# Product brief: insulated 1200 V, 1200 A switch module

**Who needs it and why**
- Builders of motor drives and wind converters need a single-switch IGBT power module with a reverse diode. Two in series make one inverter leg.
- It must drop into existing cabinets without new busbars or heat sinks.

**Volume and cost**
- 20,000 a year; factory cost at most 200 US dollars.

**Electrical and thermal**
- Blocks 1200 V. Carries 1200 A continuously, either way, with its cooling face at 80 °C and no junction above 150 °C.
- Live parts to earthed heat sink: 2.5 kV AC for one minute.
- Between main poles outside: at least 8 mm clearance and 14 mm creepage.

**Fits existing equipment** (mm from the bolt pattern's centre, seen from the terminal side)
- Footprint 140 × 130, within 0.5. M6 bolts with 12 mm washers at x ±62, y 0 and ±57. Heat sink flat to 0.05; the paste must stay thin in the middle.
- M8 busbar screws at y 47 and −14.5: collector x −15, emitter x +15. Bars sit 38 above the heat sink; screws reach 16 below them.
- M4 driver lugs: gate (35, 2.5), auxiliary emitter (46, 18.5), collector sense (60.5, −16.5), 25 to 30 above the heat sink; screws reach 8 below them.
- All screws go in from the terminal side.

**Loads and environment**
- 10 N m on M8, 2 N m on M4. Busbars push or pull each M8 point with up to 100 N.
- −40 to 125 °C, with repeated 80 K swings, in a locked, dry cabinet.
- Free of lead. Mass at most 1.6 kg.

# The design

## What 1200 A leaves to solve

IGBTs of this class drop about 2.7 V, so the module loses 1200 × 2.7 = 3.2 kW. That heat must cross an insulator that holds 2.5 kV. Each M8 point carries 600 A and up to 100 N, yet the joints under it are soft solder on brittle ceramic. These two conflicts set the layout.

| Choice | Taken | Also weighed | Why it loses |
|---|---|---|---|
| Package | chips on insulating plates, on an earthed baseplate | pressure-clamped disc | live faces and its own clamp; the heat sink is earthed and drilled |
| Insulator area | four plates 51 × 59 | one plate about 103 × 121 | doubles the movement the solder must take |
| Insulator | alumina 0.38 | alumina 0.63; aluminium nitride | too hot; too dear |
| Baseplate | copper, 5 thick | copper, 8 thick | adds 0.46 kg, giving 1.86 kg |
| Busbar thread | loose nut under a folded tab | threaded bush moulded in the lid | screw tension pulls on plastic |
| Housing | frame and lid | one-piece box | closes off the gate-board joints |

## Heat through the insulator

Sixteen 75 A IGBTs and eight 150 A diodes give 1200 A each way. Each plate carries four IGBTs and two diodes.

A diode at rated current loses 330 W through 13 × 13 mm. With no spreading, the alumina below it costs 330 × 0.00038 / (24 × 0.000169) = 31 K. At 0.63 thick this becomes 51 K. The whole path puts the hottest diode at an estimated 141 °C on an 80 °C case, so the thicker plate would break the 150 °C limit. Aluminium nitride runs cooler but costs several times as much. The cost aim therefore keeps alumina.

Copper expands about 10 millionths per kelvin more than alumina. Over 80 K, the end of a 59 mm plate moves 0.024 mm against the baseplate; a single 121 mm plate would move 0.048 mm. The solder is only 0.2 thick, hence four plates.

The baseplate is 138 × 127 × 5. Soldering pulls its cooling face hollow, which would leave thick paste in the middle. I turn that face to a 9 m radius, 62² / (2 × 9000) = 0.21 mm convex at the middle of the bolt rows. An estimated 0.07 to 0.11 mm remains after soldering.

## Sharing current among sixteen chips

All four plates lie the same way, so identical terminal feet meet identical pads. Collector copper is an E under the two chip rows. Emitter copper runs between the rows, and gate copper passes round the outside.

Two slits in the emitter copper make the current from the nearer IGBTs run back before it reaches the foot. That lengthens their path from about 4 to 12 mm, against 23 mm for the others, so the voltages between gate and emitter differ less. A separate, unloaded arm takes the gate return. Each IGBT has its own 5 ohm gate resistor chip to damp ringing.

Tracks lie 1 mm apart and 1 mm from the ceramic's edge. The earthed back foil stays 1.5 mm from it. The way round the edge is 1 + 0.38 + 1.5 = 2.9 mm, under silicone gel.

An IGBT has eight 0.4 mm aluminium wires at 9.4 A each; a diode has ten at 15 A.

## Terminals that spare the solder

A straight leg from tab to pad would pass every lid movement to the solder. Each power terminal instead has a flat crossbar 13 mm above the cooling face, with the riser in its middle and a leg at each end. It bends like a leaf. At an estimated 0.52 kN/mm and 0.037 mm of lid rise in an 80 K swing, it passes on 520 × 0.037 = 19 N.

The riser is bonded in a sleeve of the lid to take busbar forces: 100 N over 43 mm of perimeter and about 8 mm of length is 0.3 MPa in the epoxy. The tab is weaker. The collector's screw sits 18 mm from the riser, so a pull that the bar doesn't keep level bends the tab at 100 × 18 / (20 × 1.5² / 6) = 240 MPa, about where half-hard copper yields. It needs thicker strip or a hold-down, and neither is in the model yet. How far the lid flexes and loads the solder must also be worked out. Signal terminals have an S-shaped leg for the same purpose.

The tab is 20 × 1.5, so 600 A gives 20 A/mm². That is high for a busbar, but the conductor is short and cooled at both ends. The estimated loss is 17 W per terminal.

Collector and emitter terminals share one stamping, standing back to back. Their risers are staggered 1.75 mm either way so that the feet land on the pads. The tab's eye is therefore oblong, 10 × 12.5, and reaches 8 mm from the screw's axis, beyond the corners of a plain M8 nut. A flange nut bears beside it. At 10 N m the screw pulls about 10 / (0.2 × 0.008) = 6.3 kN. The standard's smallest flange face leaves 86 mm² of contact, or 73 MPa.

## Two poles 10 mm apart

The busbar positions leave 10 mm between tabs. A groove 5 wide and 4 deep between them lengthens the surface path to about 17 mm. Inside, a wall of the lid dips 2 mm into the gel between the poles.

Closed wells below the nuts keep the screws out of the gel. They are 16.5 mm deep from the M8 tab's top and 8.5 mm from the M4 tab's.

## Pieces and processes

| Piece | Material | Process | What it asks of the shape |
|---|---|---|---|
| Baseplate | copper ETP, nickel plated | blanked, faced, drilled, tapped | round corners, broken edges |
| Tracks, back foil | copper OFHC, 0.3 | stamped | round corners; webs wider than the sheet is thick |
| Ceramic | alumina | tape cast, fired, ground, lapped | plain even plate |
| Terminals | copper ETP, nickel plated | stamped, last fold after the lid | generous bends, oblong eyes |
| Board pins | copper ETP, tinned | bent wire | radius above one diameter |
| Gate board | FR4 | etched and drilled | wide gap round the collector copper, not drawn yet |
| Frame, lid | PPS-GF40 | injection moulded | draft, cored ridges, no undercuts |
| Label | polyester film | die cut | round corners |

Chips, gate resistors, bonding wire, solder ribbon, nuts, screws and washers are bought. Glass-filled PPS keeps about half its stiffness at 125 °C. Stamping suits 80,000 of each track a year, but a graphite nest must hold their gaps in the furnace.

## Hot joints first

1. Braze copper to ceramic; solder the chips with SnSb10 at 290 °C; bond the wires.
2. Solder the plates to the baseplate, and pins and power terminals to the tracks, with SAC305 at 235 °C. The chip solder stays solid to 245 °C.
3. Glue and screw on the frame, lay in the gate board with its signal terminals, and solder the pins.
4. Pour gel to 17 mm, which leaves 8 mm of air below the seam for it to swell.
5. Lay epoxy, lower the lid and cure.
6. Drop in the nuts, fold the tabs, test and label.

## Check against the brief

| Target | Verdict |
|---|---|
| Footprint 140 × 130, bolt pattern | met: 140 × 130.1 over the label; 13 mm wide notches clear the washers |
| M8 points, 38 high, 16 reach | met: 38 and 16.5 |
| M4 points, 25 to 30 high, 8 reach | met: 27.8 and 8.5 |
| Screws from the terminal side | met: six notches and seven eyes open from above |
| 8 mm clearance, 14 mm creepage | met: 10 and about 17 |
| Free of lead | met: SnSb10 and SAC305 solders |
| 1.6 kg | met: 1.4 kg |
| 1200 V; 2.5 kV to earth | to be tested |
| 1200 A, junction at most 150 °C | to be tested; estimate 141 °C |
| Thin paste in the middle | to be tested on soldered plates |
| 10 and 2 N m | to be tested |
| 100 N per M8 point | open: 240 MPa in the tab; to be tested once it is stiffened or held |
| −40 to 125 °C, 80 K swings | to be tested, after the buyer gives the number of swings and the solder's fatigue life is worked out |
| 200 dollars | not costed; dies and pieces must be priced before release; alumina, the shared terminal stamping and plain moulds serve it |

Other weak spots:
- How much of the solder bow creeps out is uncertain, so the crown radius may need correcting.
- The emitter path of the farther IGBTs is still about twice as long as that of the nearer ones; the chips' current sharing must be worked out.
- The M4 nut bears on only 20 mm², about 124 MPa at 2 N m, so that strip must be half hard.
- The signal legs bend for good at an estimated 13 N, so their tabs are folded only after the epoxy cures.
- Power terminals and pins need a fixture to stand during soldering.
- The frame screws sit close to walls and are fitted by hand.

design.py (build123d, millimetres) builds the pieces and their assembly, and ends with product, the parts list, where each made piece names the folder of its shop programs. Its other words: joins: how the copies of a body hold; order: each copy with the way it comes from, and how far; stands: false if it is held, hung or bolted down; mounted: what a wall, door or bench holds; part_of: the larger machine; yearly: how many are made in a year; spec: the ratings, loads, sizes and flows of such a product; tools: tool points with their payload; fills: oil, gas, sand, potting or vacuum in a vessel, not drawn.

FILE: design.py
"""Single-switch IGBT power module, 1200 V, 1200 A. Heights count from the cooling face."""
from math import pi

from build123d import *


# Outline and baseplate
WIDTH, LENGTH, HEIGHT = 140, 130, 38
BOLT_ROWS, BOLT_PITCH, BOLT_HOLE = 124, 57, 7  # 140 x 130 module outline, for M6 bolts to the heat sink
PLATE_W, PLATE_L, PLATE_T, PLATE_R, EDGE_BREAK = 138, 127, 5, 5, 0.6
DEBURR = 0.3  # breaks the blanked edge and the bolt holes on the housing's side
CROWN_R = 9000  # 0.21 convex at the bolt rows as turned; soldering the substrates takes back about half
SCREW_X, SCREW_Y, SCREW_D = 62.5, 43, 4
SCREW_L, SCREW_HEAD_D, SCREW_HEAD_H, SCREW_HOLE = 6, 8, 3.1, 4.5  # ISO 7045 M4x6
WASHER_D, WASHER_BORE, WASHER_T = 9, 4.3, 0.5  # DIN 137 M4
BOLTS = [(s * BOLT_ROWS / 2, k * BOLT_PITCH) for s in (-1, 1) for k in (s, 0, -s)]
SCREWS = [(s * SCREW_X, k * SCREW_Y) for s in (-1, 1) for k in (s, -s)]

# Housing
SEAM_Z, DECK_Z, NOTCH_R, DRAFT = 25, 27, 6.5, 1
RIDGES_W, GROOVE_W, GROOVE_DEPTH = 55, 5, 4
LID_T = DECK_Z - SEAM_Z
RIM, FLOOR_T, PLAY, CORNER_R, ROOT_R = 2, 1.5, 0.2, 1, 0.5
WINDOW_W, WINDOW_L = 106, 122.5  # opening in the frame's floor
BEAD_W, BEAD_T = 1.2, 0.5  # rebate round that opening for the silicone bead
DAM_R, DAM_T = 5.5, 1.2  # at the seam; dams keep the gel from the screws' open threads, and their roots clear the washers
RIB_T, WELL_PLAY = 1.2, 0.5
SKIRT_H = 4  # centres the lid in the frame, and is the lap of its epoxy joint
BARRIER_T, BARRIER_Z = 1.6, 15  # wall between collector and emitter; it dips 2 into the gel
SLEEVE_T, WAIST, FLARE, FLARE_H = 1.8, 3, 1, 2  # each riser is bonded into a sleeve with a flared mouth
SHOULDER_GAP = 0.4  # epoxy fills it, so the shoulders bear on the sleeve and the lid still seats
LABEL_W, LABEL_H, LABEL_R, LABEL_T, LABEL_Z = 89, 19, 2, 0.1, 15

# Power terminals: busbars screw on with ISO metric M8
POWER_X, HALF_Y, POWER_NUT_Y = 15, 30.75, 16.25
STAGGER = 1.75  # like tabs leave the lid this far to each side of a half's centre line; their oblong eyes take that up
POWER = dict(t=1.5, w=20, reach=29, hole_at=17, hole=(10, 12.5), corner=1.5, slot=22, fold=3,
             k=0.43, depth=16, sleeve=11.5, shoulders=25)  # the fold's neutral line, screw depth, sleeve length, width over the shoulders
M8 = dict(d=8, pitch=1.25, sides=6, af=13, h=8, play=0.15, wall=2.4)  # DIN 6923 nut, and its pocket for 10 N m
FLANGE_D, FLANGE_RIM, FLANGE_T = 17.9, 1.2, 2  # the nut's flange lies under the tab and spans the eye
RIDGE_Z = HEIGHT - POWER["t"]
FOLD_Z = RIDGE_Z - POWER["fold"]
BAR_Y, BAR_Z, BAR_W, BAR_R = 7, 13, 12, 1  # flat crossbar under the gel: a leaf that spares the solder
LEG_Y, LEG_W, FOOT_L, SHOULDER_H = 3, 12, 8.5, 4
HALVES = (HALF_Y, -HALF_Y)
COLLECTORS, EMITTERS = [[(s * POWER_X, y + s * STAGGER) for y in HALVES] for s in (-1, 1)]
POWER_NUTS = [Location((s * POWER_X, y + POWER_NUT_Y, RIDGE_Z), 90) for s in (-1, 1) for y in HALVES]

# Signal terminals: ring lugs screw on with ISO metric M4
SIGNALS = {"G": (35, 2.5), "E": (46, 18.5), "C": (60.5, -16.5)}
SIGNAL = dict(t=0.8, w=9, reach=15, hole_at=7.5, hole=(5, 6.5), corner=1, slot=9.8, fold=0.8,
              k=0.38, depth=8, sleeve=6, shoulders=12)  # the fold's neutral line, screw depth, sleeve length, width over the shoulders
M4 = dict(d=4, pitch=0.7, sides=4, af=7, h=3.2, play=0.1, wall=1.5)  # square nut, whose corners bear beside the eye; 2 N m
TAIL_W, TAIL_L, TAIL_PITCH, TAIL_HOLE = 1.2, 3, 5, 1.7
LEAF_W = 1.2  # of the S-shaped leg and its two slits; it gives as the lid moves, and spares the board pins' solder
RISERS = {net: (x, y - SIGNAL["hole_at"] + SIGNAL["t"] / 2) for net, (x, y) in SIGNALS.items()}
SIGNAL_NUTS = [Location((x, y, DECK_Z), 45) for x, y in SIGNALS.values()]
SLOTS = [(Pos(*at, RIDGE_Z), POWER) for at in COLLECTORS + EMITTERS] + [(Pos(*at, DECK_Z), SIGNAL) for at in RISERS.values()]

# Substrates, each about its own middle. All four lie the same way, so feet meet them at the same places; the pins are mirrored in y.
SUB_X, SUB_W, SUB_L, CERAMIC_T, FOIL_T, SOLDER_T = 26, 51, 59, 0.38, 0.3, 0.2
GAP, TRACK_R = 1, 0.4  # between tracks, and from copper to the ceramic's edge
LAND_W, STEM_W, ARM_W, THIN_W = 5.5, 17, 15, 2
PAD_L, PAD_W = 13, 9  # under a terminal's foot
BACK_W, BACK_L = 48, 56  # the earthed back foil stays 1.5 from the ceramic's edge
ROW_X = -1.5  # middle of a row of chips
FOIL_W, FOIL_L = SUB_W - 2 * GAP, SUB_L - 2 * GAP
FIELD_L = STEM_W + 2 * (GAP + ARM_W)
SENSE_X = FOIL_W / 2 - GAP - 1.5 * THIN_W
ROW_Y = (FIELD_L - ARM_W) / 2
GATE_Y = (FIELD_L + 2 * GAP + FOIL_L) / 4
ROOT_X, TEE_X = LAND_W - FOIL_W / 2, SENSE_X - THIN_W / 2
FORK_X, RAIL_Y = PAD_L / 2 + GAP - POWER_X, PAD_W / 2 + GAP
SLIT_X = 2 * ROW_X - FORK_X
BACK_FOIL = [(-BACK_W / 2, BACK_L / 2), (BACK_W / 2, BACK_L / 2)]
COLLECTOR_TRACK = [(-FOIL_W / 2, FIELD_L / 2), (TEE_X - GAP, FIELD_L / 2), (TEE_X - GAP, STEM_W / 2 + GAP), (ROOT_X, STEM_W / 2 + GAP),
                   (ROOT_X, PAD_W / 2), (FORK_X - GAP, PAD_W / 2)]
EMITTER_TRACK = [(FORK_X, RAIL_Y), (ROOT_X + GAP, RAIL_Y), (ROOT_X + GAP, STEM_W / 2), (TEE_X, STEM_W / 2), (TEE_X, FIELD_L / 2),
                 (TEE_X + THIN_W, FIELD_L / 2), (TEE_X + THIN_W, RAIL_Y), (SLIT_X, RAIL_Y), (SLIT_X, PAD_W / 2), (TEE_X + THIN_W, PAD_W / 2)]
GATE_TRACK = [(FOIL_W / 2 - THIN_W, FIELD_L / 2 + GAP), (ROOT_X, FIELD_L / 2 + GAP), (ROOT_X, FOIL_L / 2), (FOIL_W / 2, FOIL_L / 2)]
FOIL_Z = PLATE_T + SOLDER_T
CERAMIC_Z = FOIL_Z + FOIL_T
TRACK_Z = CERAMIC_Z + CERAMIC_T
CHIP_Z = TRACK_Z + FOIL_T  # the thin solder under chips and feet is not drawn
FOOT_Z = CHIP_Z + POWER["t"] / 2
RISER_PATH = [(BAR_Y, BAR_Z), (0, BAR_Z), (0, FOLD_Z)]
LEG_PATH = [(BAR_Y, BAR_Z), (LEG_Y, BAR_Z), (LEG_Y, FOOT_Z), (LEG_Y - FOOT_L, FOOT_Z)]

# Chips and bond wires
IGBT_W, DIODE_W, CHIP_L, RESISTOR_W, CHIP_T, CHIP_PITCH = 10, 13, 13, 2, 0.3, 12.5
WIRE_D, WIRE_R, WIRE_SQUASH = 0.4, 0.6, 0.02
IGBT_WIRES, DIODE_WIRES, WIRE_PITCH = 8, 10, 1
WIRE_Y, GATE_WIRE_Y = 6.6, 20.8  # where each wire starts
BOND_PATH = [(0, 0), (1.2, 0), (3.4, 2.2), (5.6, CHIP_T), (7, CHIP_T), (9.5, 1.8), (12, CHIP_T), (13.2, CHIP_T)]  # two stitches
GATE_PATH = [(0, 0), (1.1, 0), (3.4, 2), (5.7, 0), (6.8, 0)]  # from the gate pad to the resistor

# Gate board, its posts in the frame and its pins
BOARD_Z, BOARD_T, BOARD_R = 11.5, 1.6, 1.5
BOARD_OUTLINE = [(-62, -11), (-62, -17), (-53, -17), (-44.5, -8.5), (44, -8.5), (49, -13.5), (49, -33), (39.5, -42.5), (44, -47), (59, -32),
                 (65, -32), (65, -11), (56, -11), (52, -7), (52, 7), (56, 11), (62, 11), (62, 17), (39, 17), (39, 8.5),
                 (-36.5, 8.5), (-56, -11)]
POST_D, POSTS = 3.5, [(-59, -14), (59, 14), (59, -14), (59, -29)]
PIN_D, PIN_R, PIN_HOLE = 1, 1.5, 1.3
PIN_PATH = [(4.5, 0), (0, 0), (0, 7.5)]
SENSE_PIN_Y, COLLECTOR_PIN_Y = 6.5, -42.5
QUARTERS = [(1, 1), (1, -1), (-1, 1), (-1, -1)]
GATE_PINS = [(i * SUB_X + SENSE_X, j * (HALF_Y - GATE_Y)) for i, j in QUARTERS]
SENSE_PINS = [(i * SUB_X + SENSE_X, j * SENSE_PIN_Y) for i, j in QUARTERS]
COLLECTOR_PIN = (SUB_X + TEE_X - GAP - PIN_D, COLLECTOR_PIN_Y)

UP = (Align.CENTER, Align.CENTER, Align.MIN)
BOTTOM = (Align.CENTER, Align.MIN)


def lean(z):
    """How far the housing's drafted wall has moved in at height z."""
    return (z - PLATE_T) * DRAFT * pi / 180


def make_baseplate():
    with BuildPart() as plate:
        with BuildSketch():
            RectangleRounded(PLATE_W, PLATE_L, PLATE_R)
        extrude(amount=PLATE_T)
        with Locations(BOLTS):
            Hole(BOLT_HOLE / 2)
        chamfer(plate.edges().group_by(Axis.Z)[-1], DEBURR)
        with Locations(SCREWS):
            Hole(SCREW_D / 2)
        chamfer(plate.edges().group_by(Axis.Z)[0], EDGE_BREAK)
        with Locations((0, 0, CROWN_R)):
            Sphere(CROWN_R, rotation=(90, 0, 0), mode=Mode.INTERSECT)
    return plate.part


def housing_outline(inset):
    """The housing's plan, notched round the six bolt heads."""
    r = NOTCH_R + inset
    with BuildSketch() as plan:
        Rectangle(WIDTH - 2 * inset, LENGTH - 2 * inset)
        with GridLocations(BOLT_ROWS + 4 * r, 0, 2, 1):
            SlotOverall(6 * r, 2 * r, mode=Mode.SUBTRACT)
        with GridLocations(BOLT_ROWS + 4 * r, 2 * BOLT_PITCH + 4 * r, 2, 2):
            RectangleRounded(6 * r, 6 * r, r, mode=Mode.SUBTRACT)
    return plan.sketch


def dam_outline(r):
    """The four corners, out to r beyond the frame screws."""
    with BuildSketch() as plan, GridLocations(WIDTH, LENGTH, 2, 2):
        RectangleRounded(WIDTH - 2 * (SCREW_X - r), LENGTH - 2 * (SCREW_Y - r), r)
    return plan.sketch


def window_outline():
    with BuildSketch() as window:
        RectangleRounded(WINDOW_W, WINDOW_L, CORNER_R)
    return window.sketch


def bead_rebate():
    with BuildPart() as rebate:
        with BuildSketch(Plane.XY.offset(PLATE_T)):
            add(window_outline())
            offset(amount=BEAD_W)
        extrude(amount=BEAD_T, taper=3 * DRAFT)
    return rebate.part


def frame_room(face, floor_z):
    """A drafted pocket, one corner radius larger than face, with every inside corner rounded."""
    with BuildPart() as room:
        with BuildSketch(Plane.XY.offset(SEAM_Z)):
            add(face)
            offset(amount=CORNER_R)
        extrude(amount=floor_z - SEAM_Z)
        draft(room.faces() - room.faces().filter_by(Axis.Z), Plane.XY.offset(SEAM_Z), -DRAFT)
        fillet(room.edges().group_by(Axis.Z)[0], ROOT_R)
    return room.part


def make_frame():
    floor_z = PLATE_T + FLOOR_T
    with BuildSketch() as plan:  # the dams part the gel's room from four screw wells
        add(housing_outline(RIM + CORNER_R))
        add(dam_outline(DAM_R + DAM_T + CORNER_R) - dam_outline(DAM_R - CORNER_R), mode=Mode.SUBTRACT)
    with BuildPart() as frame:
        with BuildSketch(Plane.XY.offset(PLATE_T)):
            add(housing_outline(0))
        extrude(amount=SEAM_Z - PLATE_T, taper=DRAFT)
        add([frame_room(face, floor_z) for face in plan.faces()] + [bead_rebate()], mode=Mode.SUBTRACT)
        with BuildSketch(Plane.XY.offset(floor_z + ROOT_R)):
            add(window_outline())
            with Locations(SCREWS):
                Circle(SCREW_HOLE / 2)
        extrude(amount=-FLOOR_T - ROOT_R, taper=DRAFT, mode=Mode.SUBTRACT)
        with BuildSketch(Plane.XY.offset(floor_z)), Locations(POSTS):
            Circle(POST_D / 2)
        extrude(amount=BOARD_Z - floor_z, taper=DRAFT)
        fillet(frame.edges(Select.LAST).group_by(Axis.Z)[0], ROOT_R)
    return frame.part


def nut_pocket(tab, nut, wall=0):
    """The nut's seat and a closed screw well below z = 0; with a wall, the boss round them."""
    with BuildPart() as pocket:
        with BuildSketch():
            RegularPolygon(nut["af"] / 2 + nut["play"] + wall, nut["sides"], major_radius=False)
        extrude(amount=-nut["h"] - PLAY - wall, taper=DRAFT / 2)
        with BuildSketch():
            Circle(nut["d"] / 2 + WELL_PLAY + wall)
        extrude(amount=tab["t"] - tab["depth"] - WELL_PLAY - wall, taper=DRAFT)
        if nut is M8:  # room for the flange, with a thinner wall against sink
            with BuildSketch():
                Circle(FLANGE_D / 2 + PLAY + 0.6 * wall)
            extrude(amount=-FLANGE_T - PLAY - 0.6 * wall, taper=DRAFT)
    return pocket.part


def tab_slot(tab):
    """A slot from z = 0 down to its waist, rounded on the edge that the tab is folded over."""
    half, r = tab["t"] / 2 + PLAY, tab["fold"] - PLAY
    with BuildPart() as slot:
        with BuildSketch(Plane.YZ):
            with BuildLine():
                Polyline((half + r, 0), (-half, 0), (-half, -WAIST), (half, -WAIST), (half, -r))
                RadiusArc((half, -r), (half + r, 0), r)
            make_face()
        extrude(amount=tab["slot"] / 2, both=True)
    return slot.part


def tab_funnel(tab):
    """The slot from its waist down to the sleeve's mouth, which leads the upright tab in."""
    with BuildPart() as funnel:
        for depth, flare in ((WAIST, 0), (tab["sleeve"] - FLARE_H, 0), (tab["sleeve"], FLARE)):
            wider = (depth - WAIST) * DRAFT * pi / 180
            with BuildSketch(Plane.XY.offset(-depth)):
                Rectangle(tab["slot"] + wider, tab["t"] + 2 * (PLAY + flare) + wider)
        loft(ruled=True)
    return funnel.part


def long_edges(part, z):
    """The two longest edges at height z."""
    return part.edges().filter_by_position(Axis.Z, z - 0.1, z + 0.1).sort_by(SortBy.LENGTH)[-2:]


def lid_body():
    """The lid without the recesses in its top."""
    inside_l, groove_z = LENGTH - 2 * (RIM + PLAY + RIB_T), RIDGE_Z - GROOVE_DEPTH
    with BuildPart() as hollow:  # the ridges are cored out round the sleeves and the ribbed nut bosses
        with BuildSketch(Plane.XY.offset(SEAM_Z)):
            RectangleRounded(RIDGES_W - 2 * LID_T, inside_l, CORNER_R)
        extrude(amount=RIDGE_Z - DECK_Z, taper=DRAFT)
        with BuildSketch(Plane.XY.offset(RIDGE_Z)):
            Rectangle(GROOVE_W + 2 * LID_T, LENGTH)
            with Locations([(0, y + POWER_NUT_Y) for y in HALVES]):
                Rectangle(RIDGES_W, RIB_T + PLAY)
        extrude(amount=-GROOVE_DEPTH - LID_T, taper=DRAFT, mode=Mode.SUBTRACT)
        with BuildSketch(Plane.XY.offset(RIDGE_Z)), Locations(COLLECTORS + EMITTERS):
            Rectangle(POWER["slot"] + 2 * SLEEVE_T, POWER["t"] + 2 * (PLAY + SLEEVE_T))
        extrude(amount=-POWER["sleeve"], taper=DRAFT, mode=Mode.SUBTRACT)
        fillet(hollow.edges().group_by(Axis.Z)[-1], ROOT_R)
    with BuildPart() as skirt:
        for inset, taper, mode in ((PLAY, DRAFT, Mode.ADD), (PLAY + RIB_T, -DRAFT, Mode.SUBTRACT)):
            with BuildSketch(Plane.XY.offset(SEAM_Z)):
                add(housing_outline(RIM + inset + CORNER_R))
                add(dam_outline(DAM_R + DAM_T + inset + CORNER_R), mode=Mode.SUBTRACT)
                offset(amount=CORNER_R)
            extrude(amount=-SKIRT_H, taper=taper, mode=mode)
    with BuildPart() as lid:
        with BuildSketch(Plane.XY.offset(SEAM_Z)):
            add(housing_outline(lean(SEAM_Z)))
        extrude(amount=LID_T, taper=DRAFT)
        with BuildSketch(Plane.XY.offset(SEAM_Z)):
            Rectangle(RIDGES_W, LENGTH - 2 * lean(SEAM_Z))
        extrude(amount=RIDGE_Z - SEAM_Z, taper=DRAFT)
        fillet(long_edges(lid.part, DECK_Z), ROOT_R)  # a quarter of the wall, so that ridges and groove stay crisp
        with BuildSketch(Plane.XY.offset(RIDGE_Z)):  # creepage groove between collector and emitter
            Rectangle(GROOVE_W, LENGTH)
        extrude(amount=-GROOVE_DEPTH, taper=DRAFT, mode=Mode.SUBTRACT)
        fillet(long_edges(lid.part, groove_z), ROOT_R)
        add(hollow.part, mode=Mode.SUBTRACT)
        add(skirt.part)
        with BuildSketch(Plane.XY.offset(groove_z - LID_T)):
            Rectangle(BARRIER_T, inside_l + RIB_T)
        extrude(amount=BARRIER_Z - groove_z + LID_T, taper=DRAFT)
        fillet(long_edges(lid.part, groove_z - LID_T), ROOT_R)
        with BuildSketch(Plane.XY.offset(DECK_Z)), Locations(*RISERS.values()):
            Rectangle(SIGNAL["slot"] + 2 * SLEEVE_T, SIGNAL["t"] + 2 * (PLAY + SLEEVE_T))
        extrude(amount=-SIGNAL["sleeve"], taper=DRAFT)
        add([place * nut_pocket(POWER, M8, M8["wall"]) for place in POWER_NUTS])
        add([place * nut_pocket(SIGNAL, M4, M4["wall"]) for place in SIGNAL_NUTS])
        add([place * tab_funnel(tab) for place, tab in SLOTS], mode=Mode.SUBTRACT)
    return lid.part


def lid_recesses():
    """Nut pockets and terminal slots, all open to the top."""
    return ([place * nut_pocket(POWER, M8) for place in POWER_NUTS]
            + [place * nut_pocket(SIGNAL, M4) for place in SIGNAL_NUTS]
            + [place * tab_slot(tab) for place, tab in SLOTS])


def make_lid():
    with BuildPart() as lid:
        add(lid_body())
        add(lid_recesses(), mode=Mode.SUBTRACT)
    return lid.part


def make_label():
    with BuildPart() as label:
        with BuildSketch():
            RectangleRounded(LABEL_W, LABEL_H, LABEL_R)
        extrude(amount=LABEL_T)
    return label.part


def slab(w, l, t):
    with BuildPart() as plate:
        Box(w, l, t, align=UP)
    return plate.part


def make_solder_preform():
    return slab(BACK_W, BACK_L, SOLDER_T)


def make_ceramic():
    return slab(SUB_W, SUB_L, CERAMIC_T)


def mirrored(half):
    """A whole outline from its +y half."""
    return [(x, -y) for x, y in half] + half[::-1]


def foil(half):
    with BuildPart() as copper:  # stamped before bonding instead of etched after it
        with BuildSketch() as plan:
            Polygon(mirrored(half), align=None)
            fillet(plan.vertices(), TRACK_R)
        extrude(amount=FOIL_T, dir=(0, 0, 1))
    return copper.part


def make_back_foil():
    return foil(BACK_FOIL)


def make_collector_track():
    """An E: the foot's pad between an arm for each row of chips."""
    return foil(COLLECTOR_TRACK)


def make_emitter_track():
    return foil(EMITTER_TRACK)


def make_gate_track():
    """A U round the outside of both rows of chips."""
    return foil(GATE_TRACK)


def make_igbt_chip():
    return slab(IGBT_W, CHIP_L, CHIP_T)


def make_diode_chip():
    return slab(DIODE_W, CHIP_L, CHIP_T)


def make_gate_resistor():
    return slab(RESISTOR_W, RESISTOR_W, CHIP_T)


def bent_wire(corners, d, r):
    """Round wire along (y, z) corners."""
    with BuildPart() as wire:
        with BuildLine(Plane.YZ) as path:
            FilletPolyline(corners, radius=r)
        with BuildSketch(Plane((0, *corners[0]), x_dir=(1, 0, 0), z_dir=(0, 1, 0))):
            Circle(d / 2)
        sweep(path=path.wire())
    return wire.part


def make_bond_wire():
    return bent_wire(BOND_PATH, WIRE_D, WIRE_R)


def make_gate_wire():
    return bent_wire(GATE_PATH, WIRE_D, WIRE_R)


def make_board_pin():
    return bent_wire(PIN_PATH, PIN_D, PIN_R)


def screw_tab(tab, folded):
    """Fold and eye on a riser at y = 0. Folded, it lies on z = 0; it passes the lid upright."""
    t, w, r = tab["t"], tab["w"], tab["fold"]
    fold = (r + tab["k"] * t) * pi / 2
    with BuildPart() as eye:
        with BuildSketch(Plane.XY.offset(-r)):
            Rectangle(w, t)
        if folded:
            revolve(axis=Axis((0, r + t / 2, -r), (-1, 0, 0)), revolution_arc=90)
        else:
            extrude(amount=fold)
        with BuildSketch(Pos(0, r + t / 2, 0) if folded else Location((0, t / 2, fold - r), (90, 0, 0))) as plan:
            Rectangle(w, tab["reach"] - r - t, align=BOTTOM)
            fillet(plan.vertices().group_by(Axis.Y)[-1], tab["corner"])
            with BuildSketch(Pos(0, tab["hole_at"] - r - t), mode=Mode.PRIVATE) as hole:
                Circle(tab["hole"][1] / 2)
                Rectangle(tab["hole"][0], tab["reach"], mode=Mode.INTERSECT)
            add(hole.sketch, mode=Mode.SUBTRACT)
        extrude(amount=t)
    return eye.part


def crossbar_outline(riser_y, leg_y):
    """The crossbar's plan, with the riser's root in its middle and a leg's at each end, out to riser_y and leg_y."""
    with BuildSketch() as plan:
        with Locations((0, BAR_Y)):
            Rectangle(2 * SUB_X + LEG_W, BAR_W, align=BOTTOM)
        with Locations((0, riser_y)):
            Rectangle(POWER["w"], BAR_Y - riser_y, align=BOTTOM)
        with Locations((-SUB_X, leg_y), (SUB_X, leg_y)):
            Rectangle(LEG_W, BAR_Y - leg_y, align=BOTTOM)
        fillet(plan.vertices().group_by(Axis.Y)[-2], BAR_R)
        fillet(plan.vertices().group_by(Axis.Y)[-1], BAR_W)
    return plan.sketch


def riser_outline(bottom):
    """The riser with its shoulders, in x and z."""
    with BuildSketch() as front:
        with Locations((0, bottom)):
            Rectangle(POWER["w"], FOLD_Z - bottom, align=BOTTOM)
        with Locations((0, RIDGE_Z - POWER["sleeve"] - SHOULDER_GAP - SHOULDER_H)):
            Rectangle(POWER["shoulders"], SHOULDER_H, align=BOTTOM)
        fillet(front.vertices().sort_by(Axis.Y)[2:-2], POWER["t"] / 2)
    return front.sketch


def power_terminal(turn, folded):
    """Collector and emitter are one stamping, symmetric about its riser; they stand back to back and fold the same way."""
    t = POWER["t"]
    r = 1.5 * t
    with BuildPart() as body:
        for corners, x, w in ((RISER_PATH, 0, POWER["w"]), (LEG_PATH, -SUB_X, LEG_W), (LEG_PATH, SUB_X, LEG_W)):
            with BuildSketch(Plane.YZ.offset(x)):
                with BuildLine():
                    FilletPolyline(corners, radius=r)
                trace(line_width=t)
            extrude(amount=w / 2, both=True)
        with BuildSketch(Plane.XY.offset(BAR_Z)):
            add(crossbar_outline(r, LEG_Y + r))
        with BuildSketch(Plane.XZ):
            add(riser_outline(BAR_Z + r))
        extrude(amount=t / 2, both=True)
    with BuildPart() as terminal:
        add(body.part, rotation=(0, 0, turn))
        add(Pos(0, 0, RIDGE_Z) * screw_tab(POWER, folded))
    return terminal.part


def make_collector_terminal(folded=True):
    return power_terminal(180, folded)


def make_emitter_terminal(folded=True):
    return power_terminal(0, folded)


def make_signal_terminal(folded=True):
    seat_z = BOARD_Z + BOARD_T
    with BuildPart() as terminal:
        with BuildSketch(Plane.XZ) as front:
            with Locations((0, seat_z)):
                Rectangle(SIGNAL["w"], DECK_Z - SIGNAL["fold"] - seat_z, align=BOTTOM)
                Rectangle(SIGNAL["shoulders"], DECK_Z - SIGNAL["sleeve"] - SHOULDER_GAP - seat_z, align=BOTTOM)
            with Locations((0, seat_z - TAIL_L / 2)), GridLocations(TAIL_PITCH, 0, 2, 1):
                Rectangle(TAIL_W, TAIL_L)
            with Locations((-LEAF_W, seat_z + 1.5 * LEAF_W), (LEAF_W, seat_z + 3.5 * LEAF_W)):
                Rectangle(SIGNAL["shoulders"], LEAF_W, mode=Mode.SUBTRACT)
            fillet(front.vertices() - front.vertices().group_by(Axis.Y)[-1], SIGNAL["t"] / 2)
        extrude(amount=SIGNAL["t"] / 2, both=True)
        add(Pos(0, 0, DECK_Z) * screw_tab(SIGNAL, folded))
    return terminal.part


def make_gate_board():
    with BuildPart() as board:
        with BuildSketch() as plan:
            Polygon(BOARD_OUTLINE, align=None)
            fillet(plan.vertices(), BOARD_R)
            with Locations(*GATE_PINS, *SENSE_PINS, COLLECTOR_PIN):
                Circle(PIN_HOLE / 2, mode=Mode.SUBTRACT)
            with Locations(*RISERS.values()), GridLocations(TAIL_PITCH, 0, 2, 1):
                Circle(TAIL_HOLE / 2, mode=Mode.SUBTRACT)
        extrude(amount=BOARD_T)
    return board.part


def make_power_nut():
    with BuildPart() as nut:
        with BuildSketch():
            RegularPolygon(M8["af"] / 2, M8["sides"], major_radius=False)
        extrude(amount=M8["h"])
        with Locations((0, 0, M8["h"] - FLANGE_T)):
            Cone(M8["d"] / 2, FLANGE_D / 2, FLANGE_T - FLANGE_RIM, align=UP)
        with Locations((0, 0, M8["h"] - FLANGE_RIM)):
            Cylinder(FLANGE_D / 2, FLANGE_RIM, align=UP)
        Hole(M8["d"] / 2)
    return nut.part


def make_signal_nut():
    with BuildPart() as nut:
        with BuildSketch():
            RegularPolygon(M4["af"] / 2, M4["sides"], major_radius=False)
        extrude(amount=M4["h"])
        Hole(M4["d"] / 2)
    return nut.part


def make_frame_screw():
    with BuildPart() as screw:
        Cylinder(SCREW_HEAD_D / 2, SCREW_HEAD_H, align=UP)
        fillet(screw.edges().sort_by(Axis.Z)[-1], SCREW_HEAD_H / 2)
        Cylinder(SCREW_D / 2, SCREW_L, align=(Align.CENTER, Align.CENTER, Align.MAX))
        chamfer(screw.edges().sort_by(Axis.Z)[0], SCREW_D / 10)
        with BuildSketch(Plane.XY.offset(SCREW_HEAD_H)):  # cross recess
            Rectangle(SCREW_D, SCREW_D / 4)
            Rectangle(SCREW_D / 4, SCREW_D)
        extrude(amount=-SCREW_D / 2, mode=Mode.SUBTRACT)
    return screw.part


def make_spring_washer():
    with BuildPart() as washer:  # a wave washer, drawn flat as tightened
        Cylinder(WASHER_D / 2, WASHER_T, align=UP)
        Hole(WASHER_BORE / 2)
    return washer.part


def wire_row(x, count):
    """Bond wires from the emitter stem to the two chips at x."""
    return [Pos(x + (k - (count - 1) / 2) * WIRE_PITCH, 0, CHIP_Z + WIRE_D / 2 - WIRE_SQUASH) * row * Pos(0, WIRE_Y)
            for row in ROWS for k in range(count)]


# Places on one substrate
ROWS = [Rot(0, 0, 0), Rot(0, 0, 180)]
CELLS = [Pos(ROW_X + x, 0, CHIP_Z) * row for x in (-CHIP_PITCH, CHIP_PITCH) for row in ROWS]
BONDS = wire_row(ROW_X - CHIP_PITCH, IGBT_WIRES) + wire_row(ROW_X + CHIP_PITCH, IGBT_WIRES) + wire_row(ROW_X, DIODE_WIRES)

POSE = Location((0, 0, HEIGHT), (0, 180, 0))
SUBSTRATES = [POSE * Pos(i * SUB_X, j * HALF_Y) for i, j in QUARTERS]
PINS = ([Location((*at, 0), 90) for at in GATE_PINS]
        + [Location((*at, 0), 90 - 90 * j) for at, (i, j) in zip(SENSE_PINS, QUARTERS)] + [Location((*COLLECTOR_PIN, 0), 180)])

if __name__ == "__main__":
    preform, ceramic, back_foil = make_solder_preform(), make_ceramic(), make_back_foil()
    collector_track, emitter_track, gate_track = make_collector_track(), make_emitter_track(), make_gate_track()
    igbt, diode, resistor = make_igbt_chip(), make_diode_chip(), make_gate_resistor()
    bond_wire, gate_wire, pin = make_bond_wire(), make_gate_wire(), make_board_pin()
    collector, emitter, signal = make_collector_terminal(), make_emitter_terminal(), make_signal_terminal()
    screw, washer, power_nut, signal_nut = make_frame_screw(), make_spring_washer(), make_power_nut(), make_signal_nut()
    assembly = Compound(children=[
        POSE * make_baseplate(),  # Baseplate-1
        *[sub * Pos(0, 0, PLATE_T) * preform for sub in SUBSTRATES],  # Solder preform
        *[sub * Pos(0, 0, FOIL_Z) * back_foil for sub in SUBSTRATES],  # Back foil
        *[sub * Pos(0, 0, CERAMIC_Z) * ceramic for sub in SUBSTRATES],  # Ceramic
        *[sub * Pos(0, 0, TRACK_Z) * collector_track for sub in SUBSTRATES],  # Collector track
        *[sub * Pos(0, 0, TRACK_Z) * emitter_track for sub in SUBSTRATES],  # Emitter track
        *[sub * Pos(0, 0, TRACK_Z) * gate_track for sub in SUBSTRATES],  # Gate track
        *[sub * cell * Pos(0, ROW_Y) * igbt for sub in SUBSTRATES for cell in CELLS],  # IGBT chip
        *[sub * Pos(ROW_X, 0, CHIP_Z) * row * Pos(0, ROW_Y) * diode for sub in SUBSTRATES for row in ROWS],  # Diode chip
        *[sub * cell * Pos(0, GATE_Y) * resistor for sub in SUBSTRATES for cell in CELLS],  # Gate resistor
        *[sub * bond * bond_wire for sub in SUBSTRATES for bond in BONDS],  # Bond wire
        *[sub * cell * Pos(0, GATE_WIRE_Y, CHIP_T + WIRE_D / 2 - WIRE_SQUASH) * gate_wire for sub in SUBSTRATES for cell in CELLS],  # Gate wire
        *[POSE * Pos(x, y) * collector for x, y in COLLECTORS],  # Collector terminal
        *[POSE * Pos(x, y) * emitter for x, y in EMITTERS],  # Emitter terminal
        *[POSE * Pos(0, 0, CHIP_Z + PIN_D / 2) * place * pin for place in PINS],  # Board pin
        POSE * Pos(0, 0, BOARD_Z) * make_gate_board(),  # Gate board-1
        *[POSE * Pos(x, y) * signal for x, y in RISERS.values()],  # Signal terminal
        POSE * make_frame(),  # Frame-1
        *[POSE * Pos(x, y, PLATE_T + FLOOR_T) * washer for x, y in SCREWS],  # Spring washer
        *[POSE * Pos(x, y, PLATE_T + FLOOR_T + WASHER_T) * screw for x, y in SCREWS],  # Frame screw
        POSE * make_lid(),  # Lid-1
        *[POSE * place * Pos(0, 0, -M8["h"]) * power_nut for place in POWER_NUTS],  # Power nut
        *[POSE * place * Pos(0, 0, -M4["h"]) * signal_nut for place in SIGNAL_NUTS],  # Signal nut
        POSE * Location((0, lean(LABEL_Z) - LENGTH / 2, LABEL_Z), (90 - DRAFT, 0, 0)) * make_label(),  # Label-1
    ])


def copies(name, count, set_no=1):
    """Names of one set of count copies."""
    return [f"{name}-{(set_no - 1) * count + k + 1}" for k in range(count)]


def put(names, travel=2 * HEIGHT, way=(0, 0, -1)):
    return {"put": names, "from": list(way), "travel": travel}


def substrate_joins(n):
    collector, emitter, gate, half = f"Collector track-{n}", f"Emitter track-{n}", f"Gate track-{n}", 2 - n % 2
    igbts, diodes, resistors = copies("IGBT chip", 4, n), copies("Diode chip", 2, n), copies("Gate resistor", 4, n)
    bonded = [chip for chip in igbts for _ in range(IGBT_WIRES)] + [chip for chip in diodes for _ in range(DIODE_WIRES)]
    return [
        *[[copper, f"Ceramic-{n}", "braze"] for copper in (f"Back foil-{n}", collector, emitter, gate)],
        # Vacuum reflow at 290 C with SnSb10, which is solid up to 245 C
        *[[chip, collector, "solder"] for chip in igbts + diodes],
        *[[chip, gate, "solder"] for chip in resistors],
        # Ultrasonic wedge bonds, made cold: nothing melts in these welds
        *[[wire, end, "weld"] for wire, chip in zip(copies("Bond wire", len(BONDS), n), bonded) for end in (chip, emitter)],
        *[[wire, end, "weld"] for wire, *ends in zip(copies("Gate wire", 4, n), igbts, resistors) for end in ends],
        # Second reflow, in vapour at 235 C, with SAC305, which is molten from 220 C
        [f"Back foil-{n}", f"Solder preform-{n}", "solder"], [f"Solder preform-{n}", "Baseplate-1", "solder"],
        [f"Collector terminal-{half}", collector, "solder"], [f"Emitter terminal-{half}", emitter, "solder"],
        [f"Board pin-{n}", gate, "solder"], [f"Board pin-{n + 4}", emitter, "solder"]]


def substrate_steps(n):
    return {"group": f"substrate {n}", "steps": [
        {"put": [f"Ceramic-{n}"]},
        put([f"Back foil-{n}"], 5, (0, 0, 1)),
        put([f"{net} track-{n}" for net in ("Collector", "Emitter", "Gate")], 5),  # a graphite nest keeps the gaps in the furnace
        put(copies("IGBT chip", 4, n) + copies("Diode chip", 2, n) + copies("Gate resistor", 4, n), 5),
        # The wedge bonder feeds each wire from the spool, welds, loops and cuts it
        {"put": copies("Bond wire", len(BONDS), n) + copies("Gate wire", 4, n), "in_place": "bonded"}]}


def made(name, material, finish, **more):
    return {name: {"folder": name.lower().replace(" ", "_"), "material": material, "finish": finish, **more}}


def steel_nut(name, size, grams):
    return {"bought": name, "material": "steel", "finish": "zinc steel", "grams": grams,
            "threads": [{"male": False, "d": size["d"], "pitch": size["pitch"], "from": [0, 0, 0], "to": [0, 0, size["h"]]}]}


product = {
    "name": "Single-switch IGBT power module, 1200 V 1200 A",
    "yearly": 20000,
    "part_of": "inverter",
    "stands": False, "mounted": ["Baseplate-1"],  # the inverter's six M6 bolts hold it on the heat sink
    "pieces": {
        **made("Baseplate", "copper ETP", "nickel"),
        **made("Back foil", "copper OFHC", "copper"),
        **made("Ceramic", "ceramic Al2O3", "white ceramic"),
        **made("Collector track", "copper OFHC", "copper"),
        **made("Emitter track", "copper OFHC", "copper"),
        **made("Gate track", "copper OFHC", "copper"),
        **made("Collector terminal", "copper ETP", "nickel", set=True),
        **made("Emitter terminal", "copper ETP", "nickel", set=True),
        **made("Signal terminal", "copper ETP", "nickel", set=True),
        **made("Board pin", "copper ETP", "tin"),
        **made("Gate board", "FR4", "green plastic"),
        **made("Frame", "PPS-GF40", "black plastic"),
        **made("Lid", "PPS-GF40", "black plastic"),
        **made("Label", "polyester film", "white plastic"),
        # Dies are plain blocks, with no pads or solderable backs drawn; the power dies' watts are losses at rated current
        "IGBT chip": {"bought": "IGBT die 1200 V 75 A, 10 x 13, 200 W", "material": "silicon with aluminium bond pads", "finish": "grey paint", "grams": 0.09},
        "Diode chip": {"bought": "fast diode die 1200 V 150 A, 13 x 13, 330 W", "material": "silicon with aluminium bond pads", "finish": "grey paint", "grams": 0.12},
        "Gate resistor": {"bought": "silicon gate resistor die 5 ohm 0.5 W, 2 x 2", "material": "silicon with aluminium bond pads", "finish": "dark grey paint", "grams": 0.003},
        "Bond wire": {"bought": "aluminium bonding wire 0.4, on the spool", "material": "aluminium 1350", "finish": "aluminium", "grams": 0.005},
        "Gate wire": {"bought": "aluminium gate bonding wire 0.4, on the spool", "material": "aluminium 1350", "finish": "aluminium", "grams": 0.003},
        "Solder preform": {"bought": "solder ribbon SAC305 (Sn96.5Ag3Cu0.5), 48 x 0.2, cut to 56", "material": "tin-silver solder SAC305", "finish": "tin", "grams": 4},
        "Spring washer": {"bought": "DIN137 M4"},
        "Frame screw": {"bought": "ISO7045 M4x6"},
        "Power nut": steel_nut("plain flange nut DIN 6923 M8", M8, 7),
        "Signal nut": steel_nut("square nut M4, 7 x 3.2", M4, 1)},
    "joins": [
        *[join for n in (1, 2, 3, 4) for join in substrate_joins(n)],
        ["Board pin-9", "Collector track-2", "solder"],
        *[[lead, "Gate board-1", "solder"] for lead in copies("Board pin", 9) + copies("Signal terminal", 3)],  # SAC305 wire
        ["Frame-1", "Baseplate-1", "glue"],  # the bead of silicone adhesive is not drawn
        # Epoxy paste for 150 C fills the sleeves and the skirt's lap; it skips the four dams, where the air breathes; not drawn
        *[[piece, "Lid-1", "glue"] for piece in
          ["Frame-1", *copies("Collector terminal", 2), *copies("Emitter terminal", 2), *copies("Signal terminal", 3)]],
        ["Label-1", "Frame-1", "glue"]],
    "fills": [{"in": "Frame-1", "of": "silicone gel", "litres": 0.155}],  # 3 over the crossbars, 8 under the seam; it rises 1 when hot
    "order": [
        *[substrate_steps(n) for n in (1, 2, 3, 4)],
        {"put": ["Baseplate-1"]},  # a fixture on its bolt holes holds substrates, tabs and pins in the reflow, and centres the frame
        put(copies("Solder preform", 4)),
        *[put([f"@substrate {n}"]) for n in (1, 2, 3, 4)],
        put(copies("Board pin", 9)),
        put(copies("Collector terminal", 2)),
        {"put": copies("Emitter terminal", 2), "path": [[0, 0, -3.5], [0, 4, 0], [0, 0, -2 * HEIGHT]]},
        put(["Frame-1"]),
        put(copies("Spring washer", 4)),
        put(copies("Frame screw", 4)),
        {"group": "gate board", "steps": [{"put": ["Gate board-1"]}, put(copies("Signal terminal", 3))]},
        put(["@gate board"]),  # it lies on the frame's posts while the pins are soldered
        put(["Lid-1"]),  # after the gel is poured and epoxy is laid on the skirt and round each riser; both cure with the lid on
        put(copies("Power nut", 4) + copies("Signal nut", 3)),  # the seven tabs are then folded over the nuts
        put(["Label-1"], 10, (0, -1, 0))],
    "spec": {
        "size": [WIDTH, LENGTH, HEIGHT], "grams": 1400,
        # Volts are blocked, on a link of 600 to 800; amps need busbars on all four tabs; 8 kA is for 10 microseconds; IP00
        "volts": 1200, "amps": 1200, "ka": 8, "watts_lost": 3270, "cooling": "baseplate on a heat sink", "ip": 0,
        "mates": [["Baseplate-1", "module 140 x 130"], *[[nut, "M8"] for nut in copies("Power nut", 4)], *[[nut, "M4"] for nut in copies("Signal nut", 3)]],
        "swap": {"pull": [0, 0, -1], "grip": "Frame-1", "live": False, "tools": True}},
}
